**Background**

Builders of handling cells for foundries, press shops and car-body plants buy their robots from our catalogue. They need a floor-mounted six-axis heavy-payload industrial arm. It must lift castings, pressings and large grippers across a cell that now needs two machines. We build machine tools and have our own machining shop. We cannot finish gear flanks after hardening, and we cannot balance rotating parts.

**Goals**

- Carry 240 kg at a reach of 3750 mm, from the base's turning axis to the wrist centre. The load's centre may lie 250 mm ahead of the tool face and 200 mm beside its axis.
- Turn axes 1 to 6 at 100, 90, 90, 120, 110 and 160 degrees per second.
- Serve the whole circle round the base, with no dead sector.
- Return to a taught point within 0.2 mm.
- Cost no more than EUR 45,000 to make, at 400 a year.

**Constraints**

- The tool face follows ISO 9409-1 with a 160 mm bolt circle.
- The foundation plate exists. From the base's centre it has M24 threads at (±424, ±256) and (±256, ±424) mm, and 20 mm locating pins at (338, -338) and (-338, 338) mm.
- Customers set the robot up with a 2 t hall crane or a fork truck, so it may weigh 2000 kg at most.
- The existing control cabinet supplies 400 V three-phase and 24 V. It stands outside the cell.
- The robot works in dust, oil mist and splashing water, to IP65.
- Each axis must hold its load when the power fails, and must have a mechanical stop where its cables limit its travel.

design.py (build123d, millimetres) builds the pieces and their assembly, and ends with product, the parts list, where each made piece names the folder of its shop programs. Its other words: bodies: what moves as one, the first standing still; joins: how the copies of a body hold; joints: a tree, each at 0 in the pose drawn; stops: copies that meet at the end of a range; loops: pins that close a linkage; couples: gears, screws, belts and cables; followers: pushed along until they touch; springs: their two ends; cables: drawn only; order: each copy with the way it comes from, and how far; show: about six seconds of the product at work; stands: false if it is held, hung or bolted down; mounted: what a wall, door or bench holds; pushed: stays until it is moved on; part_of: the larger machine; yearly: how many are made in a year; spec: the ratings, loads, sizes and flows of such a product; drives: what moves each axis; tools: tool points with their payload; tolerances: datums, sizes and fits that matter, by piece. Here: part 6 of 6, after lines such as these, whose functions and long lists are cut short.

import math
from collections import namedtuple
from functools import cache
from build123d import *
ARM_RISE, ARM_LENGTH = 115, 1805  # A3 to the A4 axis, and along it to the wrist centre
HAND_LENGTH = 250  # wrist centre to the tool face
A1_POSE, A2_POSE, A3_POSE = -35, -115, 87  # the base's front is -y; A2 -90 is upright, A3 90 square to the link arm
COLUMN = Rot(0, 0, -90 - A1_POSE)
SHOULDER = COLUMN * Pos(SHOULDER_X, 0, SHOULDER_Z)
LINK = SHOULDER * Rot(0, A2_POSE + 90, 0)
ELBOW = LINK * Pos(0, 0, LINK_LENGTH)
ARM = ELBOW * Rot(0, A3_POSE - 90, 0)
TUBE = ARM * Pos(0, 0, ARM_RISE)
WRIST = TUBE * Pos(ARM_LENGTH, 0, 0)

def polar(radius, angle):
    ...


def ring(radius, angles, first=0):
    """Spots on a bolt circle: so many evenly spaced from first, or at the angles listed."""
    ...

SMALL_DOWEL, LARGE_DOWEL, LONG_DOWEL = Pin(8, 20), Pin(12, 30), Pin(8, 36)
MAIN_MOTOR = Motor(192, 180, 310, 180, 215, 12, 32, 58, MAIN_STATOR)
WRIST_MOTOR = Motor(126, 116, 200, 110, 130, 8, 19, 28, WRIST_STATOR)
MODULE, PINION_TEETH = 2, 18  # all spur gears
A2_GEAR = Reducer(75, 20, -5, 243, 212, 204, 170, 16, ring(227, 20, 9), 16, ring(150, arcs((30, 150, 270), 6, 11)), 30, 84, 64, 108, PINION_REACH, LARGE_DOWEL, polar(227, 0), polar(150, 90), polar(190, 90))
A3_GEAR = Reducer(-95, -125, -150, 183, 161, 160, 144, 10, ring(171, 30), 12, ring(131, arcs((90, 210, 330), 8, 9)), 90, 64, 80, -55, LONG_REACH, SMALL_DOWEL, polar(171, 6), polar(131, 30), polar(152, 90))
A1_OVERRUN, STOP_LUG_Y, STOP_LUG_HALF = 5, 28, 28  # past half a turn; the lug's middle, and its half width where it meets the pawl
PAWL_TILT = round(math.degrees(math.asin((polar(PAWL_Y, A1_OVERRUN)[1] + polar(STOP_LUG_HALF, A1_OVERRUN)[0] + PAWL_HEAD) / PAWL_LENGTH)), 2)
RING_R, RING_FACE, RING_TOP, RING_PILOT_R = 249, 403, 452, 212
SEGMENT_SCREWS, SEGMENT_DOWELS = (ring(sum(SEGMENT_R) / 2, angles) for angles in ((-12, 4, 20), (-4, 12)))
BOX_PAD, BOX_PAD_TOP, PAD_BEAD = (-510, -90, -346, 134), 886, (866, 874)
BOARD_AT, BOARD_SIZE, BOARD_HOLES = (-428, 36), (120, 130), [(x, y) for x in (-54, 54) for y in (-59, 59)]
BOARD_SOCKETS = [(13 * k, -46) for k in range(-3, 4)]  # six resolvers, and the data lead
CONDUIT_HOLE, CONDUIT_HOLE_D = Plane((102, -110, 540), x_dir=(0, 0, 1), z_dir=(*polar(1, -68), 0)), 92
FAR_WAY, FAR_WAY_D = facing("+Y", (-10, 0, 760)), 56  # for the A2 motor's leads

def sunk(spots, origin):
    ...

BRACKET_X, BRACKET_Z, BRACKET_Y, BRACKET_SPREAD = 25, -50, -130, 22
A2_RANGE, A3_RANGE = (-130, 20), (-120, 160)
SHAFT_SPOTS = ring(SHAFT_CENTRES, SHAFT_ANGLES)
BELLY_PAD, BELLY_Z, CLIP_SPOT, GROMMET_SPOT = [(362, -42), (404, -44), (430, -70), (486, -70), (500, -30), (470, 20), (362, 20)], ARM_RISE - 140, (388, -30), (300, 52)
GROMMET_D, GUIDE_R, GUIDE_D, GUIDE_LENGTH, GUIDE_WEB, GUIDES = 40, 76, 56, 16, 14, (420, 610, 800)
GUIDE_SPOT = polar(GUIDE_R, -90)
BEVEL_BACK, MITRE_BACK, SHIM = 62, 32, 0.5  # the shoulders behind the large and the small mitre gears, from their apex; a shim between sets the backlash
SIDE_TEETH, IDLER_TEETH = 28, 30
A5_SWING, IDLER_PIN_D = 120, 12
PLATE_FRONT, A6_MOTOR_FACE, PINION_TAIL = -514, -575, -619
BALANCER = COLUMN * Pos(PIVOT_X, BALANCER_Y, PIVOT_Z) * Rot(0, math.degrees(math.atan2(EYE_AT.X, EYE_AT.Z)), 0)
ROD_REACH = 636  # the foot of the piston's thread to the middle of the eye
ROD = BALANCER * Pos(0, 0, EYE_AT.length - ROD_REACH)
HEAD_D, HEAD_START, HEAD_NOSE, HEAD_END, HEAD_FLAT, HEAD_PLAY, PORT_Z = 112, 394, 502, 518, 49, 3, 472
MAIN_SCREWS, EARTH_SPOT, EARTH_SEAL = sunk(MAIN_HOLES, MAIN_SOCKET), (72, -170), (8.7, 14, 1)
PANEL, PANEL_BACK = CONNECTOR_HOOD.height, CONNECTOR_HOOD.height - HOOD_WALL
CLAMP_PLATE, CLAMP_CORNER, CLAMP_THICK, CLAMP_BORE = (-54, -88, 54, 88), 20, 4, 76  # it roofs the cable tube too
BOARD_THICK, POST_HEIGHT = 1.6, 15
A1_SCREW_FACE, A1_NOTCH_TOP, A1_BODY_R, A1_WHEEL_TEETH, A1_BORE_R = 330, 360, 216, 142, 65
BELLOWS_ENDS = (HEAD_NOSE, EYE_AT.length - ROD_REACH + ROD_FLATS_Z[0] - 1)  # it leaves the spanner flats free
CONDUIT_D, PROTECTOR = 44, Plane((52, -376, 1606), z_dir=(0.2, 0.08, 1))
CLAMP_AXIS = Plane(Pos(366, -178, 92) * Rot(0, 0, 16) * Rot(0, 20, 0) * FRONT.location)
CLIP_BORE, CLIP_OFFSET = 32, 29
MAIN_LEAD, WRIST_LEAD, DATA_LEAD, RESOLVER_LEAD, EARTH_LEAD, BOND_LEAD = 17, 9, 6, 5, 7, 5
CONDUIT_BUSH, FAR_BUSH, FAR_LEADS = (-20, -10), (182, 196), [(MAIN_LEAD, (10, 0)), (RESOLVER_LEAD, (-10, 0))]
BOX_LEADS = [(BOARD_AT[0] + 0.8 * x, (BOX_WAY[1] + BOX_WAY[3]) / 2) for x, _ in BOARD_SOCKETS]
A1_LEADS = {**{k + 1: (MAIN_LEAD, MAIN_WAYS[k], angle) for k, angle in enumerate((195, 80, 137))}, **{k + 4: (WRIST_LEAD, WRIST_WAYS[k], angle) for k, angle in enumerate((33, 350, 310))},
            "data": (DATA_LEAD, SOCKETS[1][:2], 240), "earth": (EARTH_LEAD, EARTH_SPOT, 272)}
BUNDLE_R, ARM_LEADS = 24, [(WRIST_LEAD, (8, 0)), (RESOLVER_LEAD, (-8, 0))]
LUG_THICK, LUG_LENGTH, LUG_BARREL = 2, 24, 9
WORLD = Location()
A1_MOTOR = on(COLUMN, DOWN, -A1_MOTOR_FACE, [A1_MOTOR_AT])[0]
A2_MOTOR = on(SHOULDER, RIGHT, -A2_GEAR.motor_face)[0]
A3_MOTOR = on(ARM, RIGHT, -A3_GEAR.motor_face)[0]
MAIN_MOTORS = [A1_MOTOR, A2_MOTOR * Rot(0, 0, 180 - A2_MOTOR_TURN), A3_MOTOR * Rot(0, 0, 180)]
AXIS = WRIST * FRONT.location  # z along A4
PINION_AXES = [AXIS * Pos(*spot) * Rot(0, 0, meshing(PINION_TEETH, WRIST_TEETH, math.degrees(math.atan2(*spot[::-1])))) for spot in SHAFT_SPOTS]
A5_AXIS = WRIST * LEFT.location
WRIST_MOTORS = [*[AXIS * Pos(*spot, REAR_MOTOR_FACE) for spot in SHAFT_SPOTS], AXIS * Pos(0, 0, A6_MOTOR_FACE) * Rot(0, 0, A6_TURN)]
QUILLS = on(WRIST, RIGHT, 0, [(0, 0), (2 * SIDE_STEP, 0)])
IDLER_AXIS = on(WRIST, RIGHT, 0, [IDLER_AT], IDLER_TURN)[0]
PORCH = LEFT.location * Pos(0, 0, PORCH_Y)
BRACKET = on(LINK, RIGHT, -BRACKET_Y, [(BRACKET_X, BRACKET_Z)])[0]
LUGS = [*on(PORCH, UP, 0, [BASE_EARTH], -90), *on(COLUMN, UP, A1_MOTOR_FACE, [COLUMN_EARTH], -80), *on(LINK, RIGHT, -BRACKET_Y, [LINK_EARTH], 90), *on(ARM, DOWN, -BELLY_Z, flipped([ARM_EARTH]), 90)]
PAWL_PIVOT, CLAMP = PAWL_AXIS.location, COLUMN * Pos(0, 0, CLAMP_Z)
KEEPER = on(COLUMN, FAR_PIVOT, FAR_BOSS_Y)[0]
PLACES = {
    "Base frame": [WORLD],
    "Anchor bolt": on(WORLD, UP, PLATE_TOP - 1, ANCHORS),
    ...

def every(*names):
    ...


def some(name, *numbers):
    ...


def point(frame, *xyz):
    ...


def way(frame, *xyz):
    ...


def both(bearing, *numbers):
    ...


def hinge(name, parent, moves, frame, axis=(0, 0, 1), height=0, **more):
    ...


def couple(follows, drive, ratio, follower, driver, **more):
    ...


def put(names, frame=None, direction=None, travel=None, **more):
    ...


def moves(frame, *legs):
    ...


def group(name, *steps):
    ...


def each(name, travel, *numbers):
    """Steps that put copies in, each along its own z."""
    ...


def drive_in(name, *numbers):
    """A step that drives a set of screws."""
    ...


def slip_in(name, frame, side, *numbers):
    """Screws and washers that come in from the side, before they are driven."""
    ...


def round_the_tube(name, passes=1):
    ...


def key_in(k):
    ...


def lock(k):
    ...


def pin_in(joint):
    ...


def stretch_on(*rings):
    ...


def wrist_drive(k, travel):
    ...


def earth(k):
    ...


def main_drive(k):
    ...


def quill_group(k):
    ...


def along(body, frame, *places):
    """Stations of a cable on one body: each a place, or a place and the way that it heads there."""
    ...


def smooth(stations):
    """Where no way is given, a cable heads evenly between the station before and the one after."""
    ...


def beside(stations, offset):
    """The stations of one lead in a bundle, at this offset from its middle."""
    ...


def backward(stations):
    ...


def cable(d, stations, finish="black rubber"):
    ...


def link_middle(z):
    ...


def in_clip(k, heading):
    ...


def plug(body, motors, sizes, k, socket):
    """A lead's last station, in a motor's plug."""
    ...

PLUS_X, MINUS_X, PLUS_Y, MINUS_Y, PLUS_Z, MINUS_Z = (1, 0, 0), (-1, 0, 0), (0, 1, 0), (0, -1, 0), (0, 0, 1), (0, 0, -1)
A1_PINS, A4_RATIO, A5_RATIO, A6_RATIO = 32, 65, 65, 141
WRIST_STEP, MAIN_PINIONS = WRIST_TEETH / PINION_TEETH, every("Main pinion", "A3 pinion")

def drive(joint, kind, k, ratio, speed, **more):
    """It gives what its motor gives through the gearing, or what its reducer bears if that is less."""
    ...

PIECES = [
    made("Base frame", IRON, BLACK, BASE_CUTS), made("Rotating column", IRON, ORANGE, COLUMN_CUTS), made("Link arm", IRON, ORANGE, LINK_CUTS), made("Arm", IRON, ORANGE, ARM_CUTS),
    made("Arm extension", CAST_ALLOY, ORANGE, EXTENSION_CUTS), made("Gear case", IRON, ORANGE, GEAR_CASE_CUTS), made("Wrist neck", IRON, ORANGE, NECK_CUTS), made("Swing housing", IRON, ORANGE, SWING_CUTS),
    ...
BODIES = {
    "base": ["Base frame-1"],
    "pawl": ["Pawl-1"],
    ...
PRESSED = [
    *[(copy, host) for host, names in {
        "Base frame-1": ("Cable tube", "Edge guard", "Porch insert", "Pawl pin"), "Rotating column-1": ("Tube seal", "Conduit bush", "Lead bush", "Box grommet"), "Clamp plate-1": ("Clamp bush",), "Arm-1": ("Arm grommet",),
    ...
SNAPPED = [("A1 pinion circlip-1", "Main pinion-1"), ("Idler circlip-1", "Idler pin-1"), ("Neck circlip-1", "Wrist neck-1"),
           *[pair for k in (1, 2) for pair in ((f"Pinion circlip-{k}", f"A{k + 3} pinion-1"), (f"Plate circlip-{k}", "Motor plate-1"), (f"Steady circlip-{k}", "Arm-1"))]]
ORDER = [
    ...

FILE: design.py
    group("link arm", put("Link arm-1"), pin_in("A2 case"), pin_in("A3 case"), *each("Buffer", 16, 3, 4),
          group("A2 reducer", put(every("A2 carrier", "A2 case", "A2 crankshaft")), *stretch_on("A2 O-ring-1", "Carrier O-ring-1")), put("@A2 reducer", LINK, PLUS_Y, 70), drive_in("A2 case screw"),
          group("A3 reducer", put(every("A3 carrier", "A3 case", "A3 crankshaft")), *stretch_on("A3 O-ring-1", "Carrier O-ring-2")), put("@A3 reducer", LINK, PLUS_Y, 130), drive_in("A3 case screw"), *each("Oil plug", 16, 3, 4, 5, 6),
          put("Harness bracket-1", path=moves(BRACKET, (8, PLUS_Z), (109, MINUS_Y), (260, PLUS_Z))), drive_in("Bracket screw", 1, 2), *earth(3), drive_in("Box screw", 8)),
    put("@link arm", LINK, MINUS_Y, 300), drive_in("A2 carrier screw"), *main_drive(2),
    group("arm", put("Arm-1"), pin_in("A3 carrier")), put("@arm", ARM, PLUS_Y, 90), drive_in("A3 carrier screw"), *main_drive(3),
    *[step for k in (1, 2) for step in (
        group(f"connecting shaft {k}", put(f"Connecting shaft-{k}"), *each("Shaft collar", 400, k), put(f"Shaft hub-{2 * k - 1}", AXIS, MINUS_Z, 12), put(f"Shaft hub-{2 * k}", AXIS, PLUS_Z, 12), put(both("Support bearing", k + 1), AXIS, PLUS_Z, 440)),
        put(f"@connecting shaft {k}", AXIS, PLUS_Z, 1100), *each("Steady shim", 430, k), *each("Steady circlip", 430, k))],
    pin_in("Arm extension"), put("Arm extension-1", TUBE, PLUS_X, 360), *round_the_tube("Extension washer", 2), *round_the_tube("Extension screw"),
    # Each gear is pressed on against its shaft's other end: the A5 tube is backed through the nose bore, the A5 input through its case's lid, the A6 input through its carrier, and the cross shafts through the seats of the A5 and A6 reducers.
    group("wrist", put("Wrist neck-1"), *each("Neck seal", 180, 1), *each("Wrist plug", 16, 1, 2), *each("Gauge block", 10), drive_in("Gauge screw"),
          group("A5 tube", put("A5 tube-1"), put("A6 shaft seal-1", AXIS, MINUS_Z, 8), put(both("Tube front bearing", 1), AXIS, PLUS_Z, 40), put("Large shim-1", AXIS, PLUS_Z, 24), key_in(2)),
          put("@A5 tube", AXIS, PLUS_Z, 640), *each("Neck circlip", 160),
          group("A4 reducer", put(every("A4 carrier", "A4 case", "A4 input")), put("A4 wheel-1", AXIS, MINUS_Z, 20), put("Neck seal-2", AXIS, PLUS_Z, 12), *stretch_on("A4 O-ring-1", "Wrist face O-ring-4"), pin_in("Gear case")),
          pin_in("A4 carrier"), put("@A4 reducer", AXIS, MINUS_Z, 200), *[slip_in("Neck screw", AXIS, (*polar(1, 30 + 120 * k), 0), *range(7 * k + 1, 7 * k + 8)) for k in range(3)], key_in(1),
          group("gear case", put("Gear case-1"), *[put([f"Needle bearing cup-{k}", f"Needle bearing needles-{k}"], AXIS, PLUS_Z, 80) for k in (1, 2)], *each("Oil plug", 16, 7, 8, 9)),
          put("@gear case", AXIS, MINUS_Z, 170), drive_in("A4 case screw"), put("A5 wheel-1", AXIS, MINUS_Z, 70), put("Large mitre gear-1", path=moves(WRIST, (35, PLUS_X), (120, PLUS_Y))),
          group("A6 shaft", put("A6 shaft-1"), put(both("Shaft bearing", 1), AXIS, PLUS_Z, 30), put("Small shim-1", AXIS, PLUS_Z, 20), key_in(3), put("Small mitre gear-1", AXIS, PLUS_Z, 20)),
          put("@A6 shaft", AXIS, PLUS_Z, 660), put("Nose cap-1", AXIS, PLUS_Z, 50),
          group("motor plate", put("Motor plate-1"), *stretch_on("Plate O-ring-1"), put(every("Pinion seal"), AXIS, PLUS_Z, 40), put(both("Support bearing", 1), AXIS, PLUS_Z, 12),
                *[put(both("Pinion bearing", k), AXIS, MINUS_Z, 18) for k in (1, 2)], put(["A4 pinion-1", "A5 pinion-1"], AXIS, PLUS_Z, 110),
                *[put(every(name), AXIS, MINUS_Z, 60) for name in ("Pinion circlip", "Bearing spacer", "Plate circlip")]),
          put("@motor plate", AXIS, MINUS_Z, 110), pin_in("Motor plate"), drive_in("Plate screw"), put("A6 coupling-1", AXIS, MINUS_Z, 60), *wrist_drive(3, 80),
          put("Swing housing-1", AXIS, PLUS_Z, 220), *each("Wrist plug", 16, 3, 4),
          *[step for k in (1, 2) for step in (quill_group(k), put(f"@quill {k}", QUILLS[k - 1], PLUS_Z, 100), drive_in("Quill screw", *range(4 * k - 3, 4 * k + 1)), *each("Side gear", 24, k))],
          group("A5 reducer", put(every("A5 carrier", "A5 case", "A5 input")), *stretch_on("A5 O-ring-1", "Wrist face O-ring-5"), put("Large shim-2", A5_AXIS, MINUS_Z, 24), put("Key-8", path=moves(A5_AXIS, (6, PLUS_X), (30, MINUS_Z))), put("Large mitre gear-2", A5_AXIS, MINUS_Z, 30),
                *each("A5 cap", 8)),
          pin_in("A5 carrier"), pin_in("A5 case"), put("@A5 reducer", A5_AXIS, PLUS_Z, 120), slip_in("A5 carrier screw", WRIST, PLUS_Z, *range(1, 8)), slip_in("A5 carrier screw", WRIST, MINUS_Z, *range(8, 15)),
          *each("Drum cover", 20), drive_in("A5 case screw"), *each("Idler pin", 20),
          group("idler", put("Idler gear-1"), put(both("Idler bearing", 1), IDLER_AXIS, PLUS_Z, 14)), put("@idler", IDLER_AXIS, PLUS_Z, 20), *each("Idler circlip", 8),
          *each("Side cover", 10), put(every("Cover screw"), QUILLS[0], PLUS_Z, 20),
          group("A6 reducer", put(every("A6 carrier", "A6 case", "A6 input")), *stretch_on("A6 O-ring-1"), put("Small shim-4", AXIS, MINUS_Z, 20), key_in(9), put("Small mitre gear-4", AXIS, MINUS_Z, 20), *each("A6 cap", 12)),
          pin_in("A6 case"), put("@A6 reducer", AXIS, PLUS_Z, 50), drive_in("A6 case screw"),
          group("tool flange", put("Tool flange-1"), pin_in("Tool flange")), put("@tool flange", AXIS, PLUS_Z, 20), drive_in("Flange screw")),
    put("@wrist", AXIS, PLUS_Z, 250), *round_the_tube("Wrist screw"), *wrist_drive(1, 40), *wrist_drive(2, 40),
    group("counterbalance", put("Cylinder barrel-1"), put("Rear eye-1", BALANCER, MINUS_Z, 20), *each("Pivot bush", 84), *each("Pivot seal", 12), *each("Breather boss", 10), *each("Breather", 12), *each("Grease nipple", 10, 1), *each("Lock nut", 70),
          group("piston", put("Piston rod-1"), put("Piston washer-1", ROD, MINUS_Z, 44), put("Piston-1", ROD, MINUS_Z, 40), lock(1), *stretch_on("Piston seal-1")), put("@piston", ROD, PLUS_Z, 350),
          group("head", put("Cylinder head-1"), *stretch_on("Rod seal-1", "Back-up ring-1", "Head O-ring-1"), *each("Rod bush", 24)), put("@head", BALANCER, PLUS_Z, 330),
          *each("Manifold O-ring", 6), *each("Upper manifold", 10), *each("Lower manifold", 10), drive_in("Upper manifold screw"), drive_in("Lower manifold screw"),
          *each("Accumulator", 16), *each("Fill valve", 14), *each("Pressure gauge", 14), *each("Bursting disc", 14), *each("Port plug", 14),
          group("bellows", put("Bellows-1"), put("Bellows clip-1", BALANCER, MINUS_Z, 14)), put("@bellows", BALANCER, PLUS_Z, 220),
          group("rod eye", put("Rod eye-1"), *each("Eye bush", 68), *each("Eye seal", 8), *each("Grease nipple", 10, 2)), put("@rod eye", ROD, PLUS_Z, 40), lock(2)),
    put("@counterbalance", path=moves(BALANCER, (140, MINUS_Z), (300, MINUS_Y))), *each("Heel pin", 190), drive_in("Pin screw", 1, 2),
    group("pivot pin", put("Pivot pin-1"), *each("Pivot keeper", 10), drive_in("Pivot screw", 3, 4)), put("@pivot pin", KEEPER, PLUS_Z, 390), drive_in("Pin screw", 3, 4), *each("Pivot cap", 10), *each("Cap washer", 6), drive_in("Pivot screw", 1, 2),
    *each("Box grommet", 20), put(every("Board post"), WORLD, PLUS_Z, 10), *each("Resolver board", 10), put(every("Board screw"), WORLD, PLUS_Z, 30),
    group("converter box", put("Converter box-1"), put("Converter O-ring-1", WORLD, MINUS_Z, 6)), put("@converter box", WORLD, PLUS_Z, 40), put(some("Hood screw", 5, 6, 7, 8), WORLD, PLUS_Z, 110),
    put("Conduit holder-1", ARM, MINUS_Y, 20), drive_in("Bracket screw", 3, 4), *each("Cable clip", 10), drive_in("Box screw", 5), drive_in("Box screw", 6, 7), *earth(4), *each("Arm grommet", 20),
]

SLEEVE_D, TIE = CLIP_BORE, (BRACKET_X, -233, 131)
SLACK = [(x, link_middle(z) + y, z) for k in range(1, 12) for z, (x, y) in [(290 + 85 * k, polar(min(18 * k, 54, 216 - 18 * k), 45 + 45 * k))]]  # a loose coil, which feeds the loop over A3
TO_LINK_ARM = [*along("column", COLUMN * CONDUIT_HOLE.location, ((0, 0, -24), PLUS_Z), ((0, 0, -10), PLUS_Z)), *along("column", COLUMN, (166, -178, 544), (278, -212, 558)), *along("link arm", LINK, (-34, -226, -138), (34, -238, -60))]

CONDUIT = smooth([
    *TO_LINK_ARM, *along("link arm", LINK, (44, -240, 40), (TIE, (-0.16, 0.08, 1)), (14, -220, 250), *SLACK, (26, -338, 1400), (32, -372, 1506), (tuple(PROTECTOR.origin), tuple(PROTECTOR.z_dir))),
    *along("arm", ARM, (152, -326, 136), (240, -240, 136)),
    *along("arm", ARM * CLAMP_AXIS.location, ((0, 0, -50), PLUS_Z), ((0, 0, 8), PLUS_Z))])
SLEEVE = smooth([CONDUIT[-1], *along("arm", ARM, (409, -160, 57), (413, -137, 11), (371, -89, -36)), *in_clip(0, PLUS_Y)])
PAST_A1_MOTOR = along("column", COLUMN, ((-372, 20, 790), (0.5, 0.75, -0.4)), (-290, 118, 752), ((-130, 132, 730), PLUS_X))
TO_WRIST_MOTORS = smooth([*along("arm", ARM, ((372, 40, -66), PLUS_Y), (362, 104, -22), (322, 146, 76)), *in_clip(1, MINUS_Y), *in_clip(2, MINUS_Y), *along("arm", ARM, ((-400, 158, 176), MINUS_X))])
ABOARD = {3: ((-6.5, 0), (-4.5, 11.5)), 4: ((9.5, 4), (5, -2.5)), 5: ((2.5, 10), (9.5, -8)), 6: ((2.5, -10), (-4.5, -11.5))}  # where each axis' two leads lie in the conduit
BOND = beside([*CONDUIT, *SLEEVE[1:]], (12, -3))
BASE_LOOP = smooth(along("base", WORLD, ((-30, 240, 104), MINUS_Y), (-90, 70, 76), ((-112, -112, 62), MINUS_Y), ((0, -222, 62), PLUS_X), ((112, -112, 70), (0, 1, 0.2)), (44, -14, 130), ((0, 0, 250), PLUS_Z)))  # it shares the twist of A1 over 1.4 m
# The A6 leads have their slack outside, under the arm: with the clip open, enough of it slides in through the grommet for the plugs to come out with the wrist
A6_RUN = smooth(along("arm", ARM, *[((x + along_eye, GUIDE_SPOT[0], ARM_RISE + GUIDE_SPOT[1]), PLUS_X) for x in GUIDES for along_eye in (0, GUIDE_LENGTH)]))


def in_lug(body, k):
    """A lead's last station, in an earth lug."""
    return along(body, LUGS[k], ((LUG_LENGTH - 2, 0, LUG_BARREL / 2 + 0.2), MINUS_X))


def through_a1(name):
    """From the connector box, through the porch's insert, round the base and up the cable tube to the clamp."""
    _, spot, angle = A1_LEADS[name]
    loop = backward(beside(backward(BASE_LOOP), polar(BUNDLE_R, angle - 90 - A1_POSE)[::-1]))
    return [*along("base", PORCH, *[((*spot, z), MINUS_Z) for z in (PANEL - 26, -18)]), *loop, *along("column", CLAMP, *[((*polar(BUNDLE_R, angle), z), PLUS_Z) for z in (-16, CLAMP_THICK + 4)])]


def to_conduit(name):
    """A lead's arch from the clamp toward the conduit, up to its crown."""
    d, _, angle = A1_LEADS[name]
    spot = Vector(*polar(BUNDLE_R, angle), CLAMP_THICK + 4)
    toward, up = (Vector(*tuple(CONDUIT_HOLE.origin)[:2], spot.Z) - spot).normalized(), Vector(PLUS_Z)
    return along("column", CLAMP, *[(tuple(spot + (toward * (1 - c) + up * s) * 3.3 * d), tuple(toward * s + up * c)) for c, s in ring(1, (45, 90))])


def from_board(k):
    """From one of the board's sockets, down through the box's floor and forward past the A1 motor."""
    x, y, z = BOARD_AT[0] + BOARD_SOCKETS[k][0], BOARD_AT[1] + BOARD_SOCKETS[k][1], BOX_PAD_TOP + POST_HEIGHT + BOARD_THICK
    down = BOX_LEADS[k]
    half = (Vector(down) - Vector(x, y)) / 2
    rise = Vector(0, 0, half.length)
    bow = [(tuple(Vector(x, y, z + 6) + half * (1 - c) + rise * s), tuple(half * s + rise * c)) for c, s in ring(1, range(0, 181, 45))]
    return [*along("column", COLUMN, *bow, ((*down, 856), MINUS_Z)), *beside(PAST_A1_MOTOR, polar(8, 360 * k / 7))]


def up_the_arm(axis, lead):
    """One of an axis' two leads, from the conduit's mouth to its motor."""
    offset = ABOARD[axis][lead]
    run = beside([*CONDUIT, *SLEEVE[1:]], offset)
    if axis == 3:
        return [*run, *along("arm", ARM, (337 + 6 * lead, 31 + 10 * lead, -63), (273, 51 + 14 * lead, -117), (100, 46 + 36 * lead, -146), (-76 + 26 * lead, 68 + 40 * lead, -154), (-194, 133 + 54 * lead, -118), ((-209, 164 + 52 * lead, -61), (0.25, 0.3, 0.9))), *plug("arm", MAIN_MOTORS, MAIN_MOTOR, 2, lead)]
    if axis == 6:
        (x, y), = sunk([ARM_LEADS[lead][1]], GROMMET_SPOT)
        return [*run, *along("arm", ARM, (400 - 8 * lead, 43, -86), ((x + 34, y + 2, -122 + 10 * lead), MINUS_X), ((x, y, -88 + 10 * lead), PLUS_Z), ((x, y, 8), PLUS_Z)), *beside(A6_RUN, (0, 4 - 8 * lead)),
                *plug("arm", WRIST_MOTORS, WRIST_MOTOR, 2, lead)]
    end = plug("arm", WRIST_MOTORS, WRIST_MOTOR, axis - 4, lead)
    y = SHAFT_SPOTS[axis - 4][0] + 18 * (2 * lead - 1)
    return [*run, *beside(TO_WRIST_MOTORS, offset), *along("arm", ARM, ((-470 - (158 - y) / 4, (158 + y) / 2, 170), MINUS_Y)), *end]


def to_a2(lead):
    x = FAR_LEADS[lead][1][0]
    return [*along("column", COLUMN * FAR_WAY.location, *[((x, 0, y), PLUS_Z) for y in (FAR_BUSH[0] - 4, FAR_BUSH[1] + 4)], (x + 26, 0, 272 + 8 * lead), (100, 0, 324 + 34 * lead)), *plug("column", MAIN_MOTORS, MAIN_MOTOR, 1, lead)]


EARTH_STUD = along("base", PORCH, ((*EARTH_SPOT, PANEL_BACK - EARTH_SEAL[2] - 8), MINUS_Z))
CABLES = [
    cable(CONDUIT_D, CONDUIT, "black plastic"),
    cable(CONDUIT_D + 12, along("link arm", LINK * PROTECTOR.location, ((0, 0, -10), PLUS_Z), ((0, 0, 10), PLUS_Z)), "black plastic"),  # the conduit's protector ring
    cable(4, along("link arm", LINK * Pos(*TIE), ((-23, 34, 0), MINUS_Y), *[((*spot, 0), (-spot[1], spot[0], 0)) for spot in ring(CONDUIT_D / 2 + 2, (180, 225, 270, 315, 360))], ((23, 34, 0), PLUS_Y)), "black plastic"),  # the strap that ties it to the bracket
    cable(SLEEVE_D, SLEEVE, "black plastic"),
    cable(SLEEVE_D, TO_WRIST_MOTORS[2:], "black plastic"),
    cable(MAIN_LEAD, [*through_a1(1), *along("column", COLUMN, (-8, -4, 640), ((16, 0, 748), PLUS_Z), (-1, 0, 790)), *plug("column", MAIN_MOTORS, MAIN_MOTOR, 0, 0)]),
    cable(MAIN_LEAD, [*through_a1(2), *along("column", COLUMN, (6, 44, 640), (2, 98, 738)), *to_a2(0)]),
    *[cable(A1_LEADS[axis][0], [*through_a1(axis), *to_conduit(axis), *up_the_arm(axis, 0)]) for axis in (3, 4, 5, 6)],
    cable(DATA_LEAD, [*through_a1("data"), *along("column", COLUMN, (22, -10, 610), (-24, 100, 704)), *backward(from_board(6))]),
    cable(RESOLVER_LEAD, [*from_board(0), *along("column", COLUMN, (-36, 108, 790), (-4, 34, 846)), *plug("column", MAIN_MOTORS, MAIN_MOTOR, 0, 1)]),
    cable(RESOLVER_LEAD, [*from_board(1), *along("column", COLUMN, (-56, 138, 746)), *to_a2(1)]),
    *[cable(RESOLVER_LEAD, [*from_board(axis - 1), *along("column", COLUMN, (-20 + 6 * axis, 96, 680), (14 + 6 * axis, 16, 584)), *up_the_arm(axis, 1)]) for axis in (3, 4, 5, 6)],
    cable(EARTH_LEAD, [*EARTH_STUD, *along("base", PORCH, (82, -176, 24)), *in_lug("base", 0)], "green rubber"),
    cable(EARTH_LEAD, [*EARTH_STUD, *through_a1("earth")[1:], *along("column", COLUMN, (6, -42, 560), (-16, -88, 584)), *in_lug("column", 1)], "green rubber"),
    cable(BOND_LEAD, [*backward(in_lug("column", 1)), *along("column", COLUMN, (-24, -78, 590), (62, -48, 560)), *BOND[: len(TO_LINK_ARM)], *along("link arm", LINK, (58, -214, 16), (70, -166, 34)), *in_lug("link arm", 2)], "green rubber"),
    cable(BOND_LEAD, [*backward(in_lug("link arm", 2)), *along("link arm", LINK, (70, -160, 50)), *BOND[len(TO_LINK_ARM) + 2 : len(CONDUIT) + 2], *in_lug("arm", 3)], "green rubber"),
]

RANGES = {"A1": [A1_POSE - 180 - A1_OVERRUN, A1_POSE + 180 + A1_OVERRUN], "A2": [end - A2_POSE for end in A2_RANGE], "A3": [end - A3_POSE for end in A3_RANGE], "pawl": [-2 * PAWL_TILT, 0]}
STOPS = {"A1": ("Pawl-1", some("Buffer", 1, 2)), "A2": ("Link arm-1", some("Large buffer", 2, 1)), "A3": ("Arm-1", some("Buffer", 4, 3)), "pawl": ("Pawl-1", some("Buffer", 2, 1))}

product = {
    "name": "Six-axis handling robot, 240 kg at 3750 mm",
    "yearly": 400,
    "pieces": {name: entry for entries in PIECES for name, entry in entries.items()},
    "bodies": BODIES,
    "joins": [*[[*pair, "press"] for pair in PRESSED], *[[*pair, "snap"] for pair in SNAPPED], ["Cylinder barrel-1", "Rear eye-1", "weld"], ["Bellows clip-1", "Bellows-1", "clamp"],
              ["Breather boss-1", "Cylinder barrel-1", "weld"], *[[copy, f"Connecting shaft-{k}", "weld"] for k in (1, 2) for copy in (f"Shaft collar-{k}", *some("Shaft hub", 2 * k - 1, 2 * k))]],
    "springs": [{"copy": "Bellows-1", "from": ["cylinder", point(BALANCER, 0, 0, BELLOWS_ENDS[0])], "to": ["rod", point(BALANCER, 0, 0, BELLOWS_ENDS[1])]}],
    "joints": [
        hinge("A1", "base", "column", WORLD, height=360, range=RANGES["A1"]),
        hinge("A2", "column", "link arm", SHOULDER * Pos(0, 30, 0), PLUS_Y, range=RANGES["A2"]),
        hinge("A3", "link arm", "arm", ELBOW * Pos(0, -130, 0), PLUS_Y, range=RANGES["A3"]),
        hinge("A4", "arm", "neck", AXIS, height=-420, range=[-350, 350]),
        hinge("A5", "neck", "hand", WRIST, PLUS_Y, range=[-A5_SWING, A5_SWING]),
        hinge("A6", "hand", "flange", AXIS, height=172, range=[-350, 350]),
        hinge("pawl", "base", "pawl", PAWL_PIVOT, range=RANGES["pawl"]),
        hinge("A1 centre gear", "column", "A1 centre gear", WORLD, height=380),
        hinge("A1 rotor", "column", "A1 rotor", A1_MOTOR, MINUS_Z),
        hinge("A2 rotor", "column", "A2 rotor", A2_MOTOR, MINUS_Z),
        hinge("A3 rotor", "arm", "A3 rotor", A3_MOTOR, MINUS_Z),
        *[hinge(f"A{axis} crank {k + 1}", parent, f"A{axis} crank {k + 1}", place, height=gear.flange) for axis, parent, gear in ((2, "column", A2_GEAR), (3, "arm", A3_GEAR)) for k, place in enumerate(PLACES[f"A{axis} crankshaft"])],
        hinge("A4 input", "arm", "A4 input", AXIS, height=-420),
        hinge("A4 rotor", "arm", "A4 rotor", PINION_AXES[0], height=A6_MOTOR_FACE),
        hinge("A5 rotor with A4", "arm", "A5 rotor balls", PINION_AXES[1], height=A6_MOTOR_FACE),
        hinge("A5 rotor", "A5 rotor balls", "A5 rotor", PINION_AXES[1], height=A6_MOTOR_FACE),
        hinge("A5 input", "neck", "A5 input", A5_AXIS, height=100),
        hinge("A5 tube", "neck", "A5 tube", AXIS, height=-60),
        hinge("A6 input", "hand", "A6 input", AXIS, height=172),
        hinge("cross shaft 2", "hand", "cross shaft 2", QUILLS[1], MINUS_Z, 55),
        hinge("idler", "hand", "idler", IDLER_AXIS, MINUS_Z, 96),
        hinge("cross shaft with A5", "neck", "cross shaft balls", QUILLS[0], MINUS_Z, 55),
        hinge("cross shaft 1", "cross shaft balls", "cross shaft 1", QUILLS[0], MINUS_Z, 55),
        hinge("A6 rotor with A5", "A5 tube", "A6 shaft balls", AXIS, height=-MITRE_BACK - 6),
        hinge("A6 rotor", "A6 shaft balls", "A6 rotor", AXIS, height=-MITRE_BACK - 6),
        hinge("cylinder", "column", "cylinder", BALANCER, PLUS_Y),
        {"name": "rod", "type": "slide", "on": "cylinder", "moves": "rod", "at": point(BALANCER, 0, 0, HEAD_NOSE), "axis": way(BALANCER, *PLUS_Z), "range": [-26, 270]},
    ],
    "stops": [{"joint": joint, "at": end, "between": [moving, met]} for joint, (moving, others) in STOPS.items() for end, met in zip(RANGES[joint], others)],
    "followers": [{"joint": "pawl", "between": ["Pawl-1", "Stop segment-1"], "pushed": True}],
    "loops": [{"between": ["rod", "link arm"], "at": point(ROD, 0, 0, ROD_REACH), "axis": way(ROD, *PLUS_Y)}],
    "couples": [
        couple("A1 centre gear", "A1", -A1_PINS, "A1 centre gear-1", "A1 carrier-1", unit=True),
        couple("A1 rotor", "A1 centre gear", -A1_WHEEL_TEETH / PINION_TEETH, "Main pinion-1", "A1 centre gear-1"),
        *[entry for axis, gear, sign, output in ((2, A2_GEAR, 1, "case"), (3, A3_GEAR, -1, "carrier")) for entry in (
            *[couple(f"A{axis} crank {k}", f"A{axis}", sign * gear.pins, f"A{axis} crankshaft-{k}", f"A{axis} {output}-1", unit=True) for k in (1, 2, 3)],
            couple(f"A{axis} rotor", f"A{axis} crank 1", -gear.planet / PINION_TEETH, MAIN_PINIONS[axis - 1], f"A{axis} crankshaft-1"))],
        couple("A4 input", "A4", -A4_RATIO, "A4 input-1", "A4 carrier-1", unit=True),
        couple("A4 rotor", "A4 input", -WRIST_STEP, "A4 pinion-1", "A4 wheel-1"),
        couple("A5 input", "A5", A5_RATIO, "A5 input-1", "A5 case-1", unit=True),
        couple("A5 tube", "A5 input", 1, "Large mitre gear-1", "Large mitre gear-2"),
        couple("A5 rotor", "A5 tube", -WRIST_STEP, "A5 pinion-1", "A5 wheel-1"),
        couple("A5 rotor with A4", "A4", -WRIST_STEP, "A5 pinion-1", "A5 wheel-1"),
        couple("A6 input", "A6", -A6_RATIO, "A6 input-1", "A6 carrier-1", unit=True),
        couple("cross shaft 2", "A6 input", 1, "Small mitre gear-3", "Small mitre gear-4"),
        couple("idler", "cross shaft 2", -SIDE_TEETH / IDLER_TEETH, "Idler gear-1", "Side gear-2"),
        couple("cross shaft 1", "idler", -IDLER_TEETH / SIDE_TEETH, "Side gear-1", "Idler gear-1"),
        couple("cross shaft with A5", "A5", 1, "Side gear-1", "Idler gear-1"),
        couple("A6 rotor with A5", "cross shaft with A5", -1 - A5_RATIO, "Small mitre gear-1", "Small mitre gear-2"),
        couple("A6 rotor", "cross shaft 1", -1, "Small mitre gear-1", "Small mitre gear-2"),
    ],
    "drives": [
        drive("A1", "Main", 1, A1_PINS * A1_WHEEL_TEETH / PINION_TEETH, 100), drive("A2", "Main", 2, A2_GEAR.pins * A2_GEAR.planet / PINION_TEETH, 90), drive("A3", "Main", 3, A3_GEAR.pins * A3_GEAR.planet / PINION_TEETH, 90),
        drive("A4", "Wrist", 1, A4_RATIO * WRIST_STEP, 120), drive("A5", "Wrist", 2, A5_RATIO * WRIST_STEP, 110, **{"with": "A4"}),
        drive("A6", "Wrist", 3, A6_RATIO, 160, **{"with": "A5"}),  # its motor turns with A4 too
    ],
    "tools": [{"on": "Tool flange-1", "at": point(WRIST, HAND_LENGTH, 0, 0), "payload_kg": 240}],
    # Supply, from the cabinet, which is left out. It holds the six servo drives, the brake outputs and the two-channel stop circuit, which cuts the drives and drops the brakes.
    # 3 x 400 V, 32 A and 88 A peak each, and 24 V, 2 A for each brake: the oblong socket X30.1 -> one 17 mm lead (4 x 10 + 2 x 1 mm2, 90 C) to each of the motors A1, A2 and A3.
    # 3 x 400 V, 8 A and 21 A peak each, and 24 V, 1 A for each brake: the round socket X30.4 -> one 9 mm lead (4 x 1.5 + 2 x 0.5 mm2, 90 C) to each of the motors A4, A5 and A6.
    # 24 V, 0.5 A and the data bus: socket X31 -> 6 mm lead -> J7 of the resolver board, which makes its own 15 V, 5 V and 3.3 V.
    # Resolver (7 V) and winding sensor of each motor: one 5 mm lead (4 screened pairs) -> J1 to J6 of the resolver board, which take the screens too.
    # Earth: M8 stud on the connector box -> 16 mm2 -> a lug on the base and one on the column -> 6 mm2 -> a lug on the link arm -> one on the arm; every power lead has an earth core too.
    "cables": CABLES,
    "order": ORDER,
    "show": [
        {"move": {"A1": -50, "A2": 50, "A3": 30, "A5": 60}, "seconds": 1.4},
        {"move": {"A2": 70, "A3": 10, "A4": 0, "A5": 40, "A6": 90}, "seconds": 0.8},
        {"move": {"A1": 70, "A2": 25, "A3": 0, "A4": 180, "A5": -70, "A6": -180}, "seconds": 2},
        {"move": {"A2": 55, "A3": -25, "A4": 90, "A5": 30}, "seconds": 1},
        {"move": {"A1": 0, "A2": 0, "A3": 0, "A4": 0, "A5": 0, "A6": 0}, "seconds": 1.4},
    ],
    # The stop segment's two dowels bear the stop's load, so both are round, and their holes are held close in both pieces
    "tolerances": {name: {"features": [{"at": [*spot, RING_FACE + side * LARGE_DOWEL.length / 4], "size": "H7", "position": 0.02} for spot in SEGMENT_DOWELS]} for name, side in (("Rotating column", 1), ("Stop segment", -1))},
    "stands": False,
    "mounted": ["Base frame-1"],
    "part_of": "robot cell with its foundation plate",
    "spec": {"grams": 1_800_000,
             "volts": 400, "ip": 65, "mates": [["Tool flange-1", "PCD 160"]], "loads": [{"on": "Tool flange-1", "newtons": 2400, "way": MINUS_Z, "at": point(WRIST, HAND_LENGTH, 0, 0)}, {"in": "Cylinder barrel-1", "bar": 350}]},
}
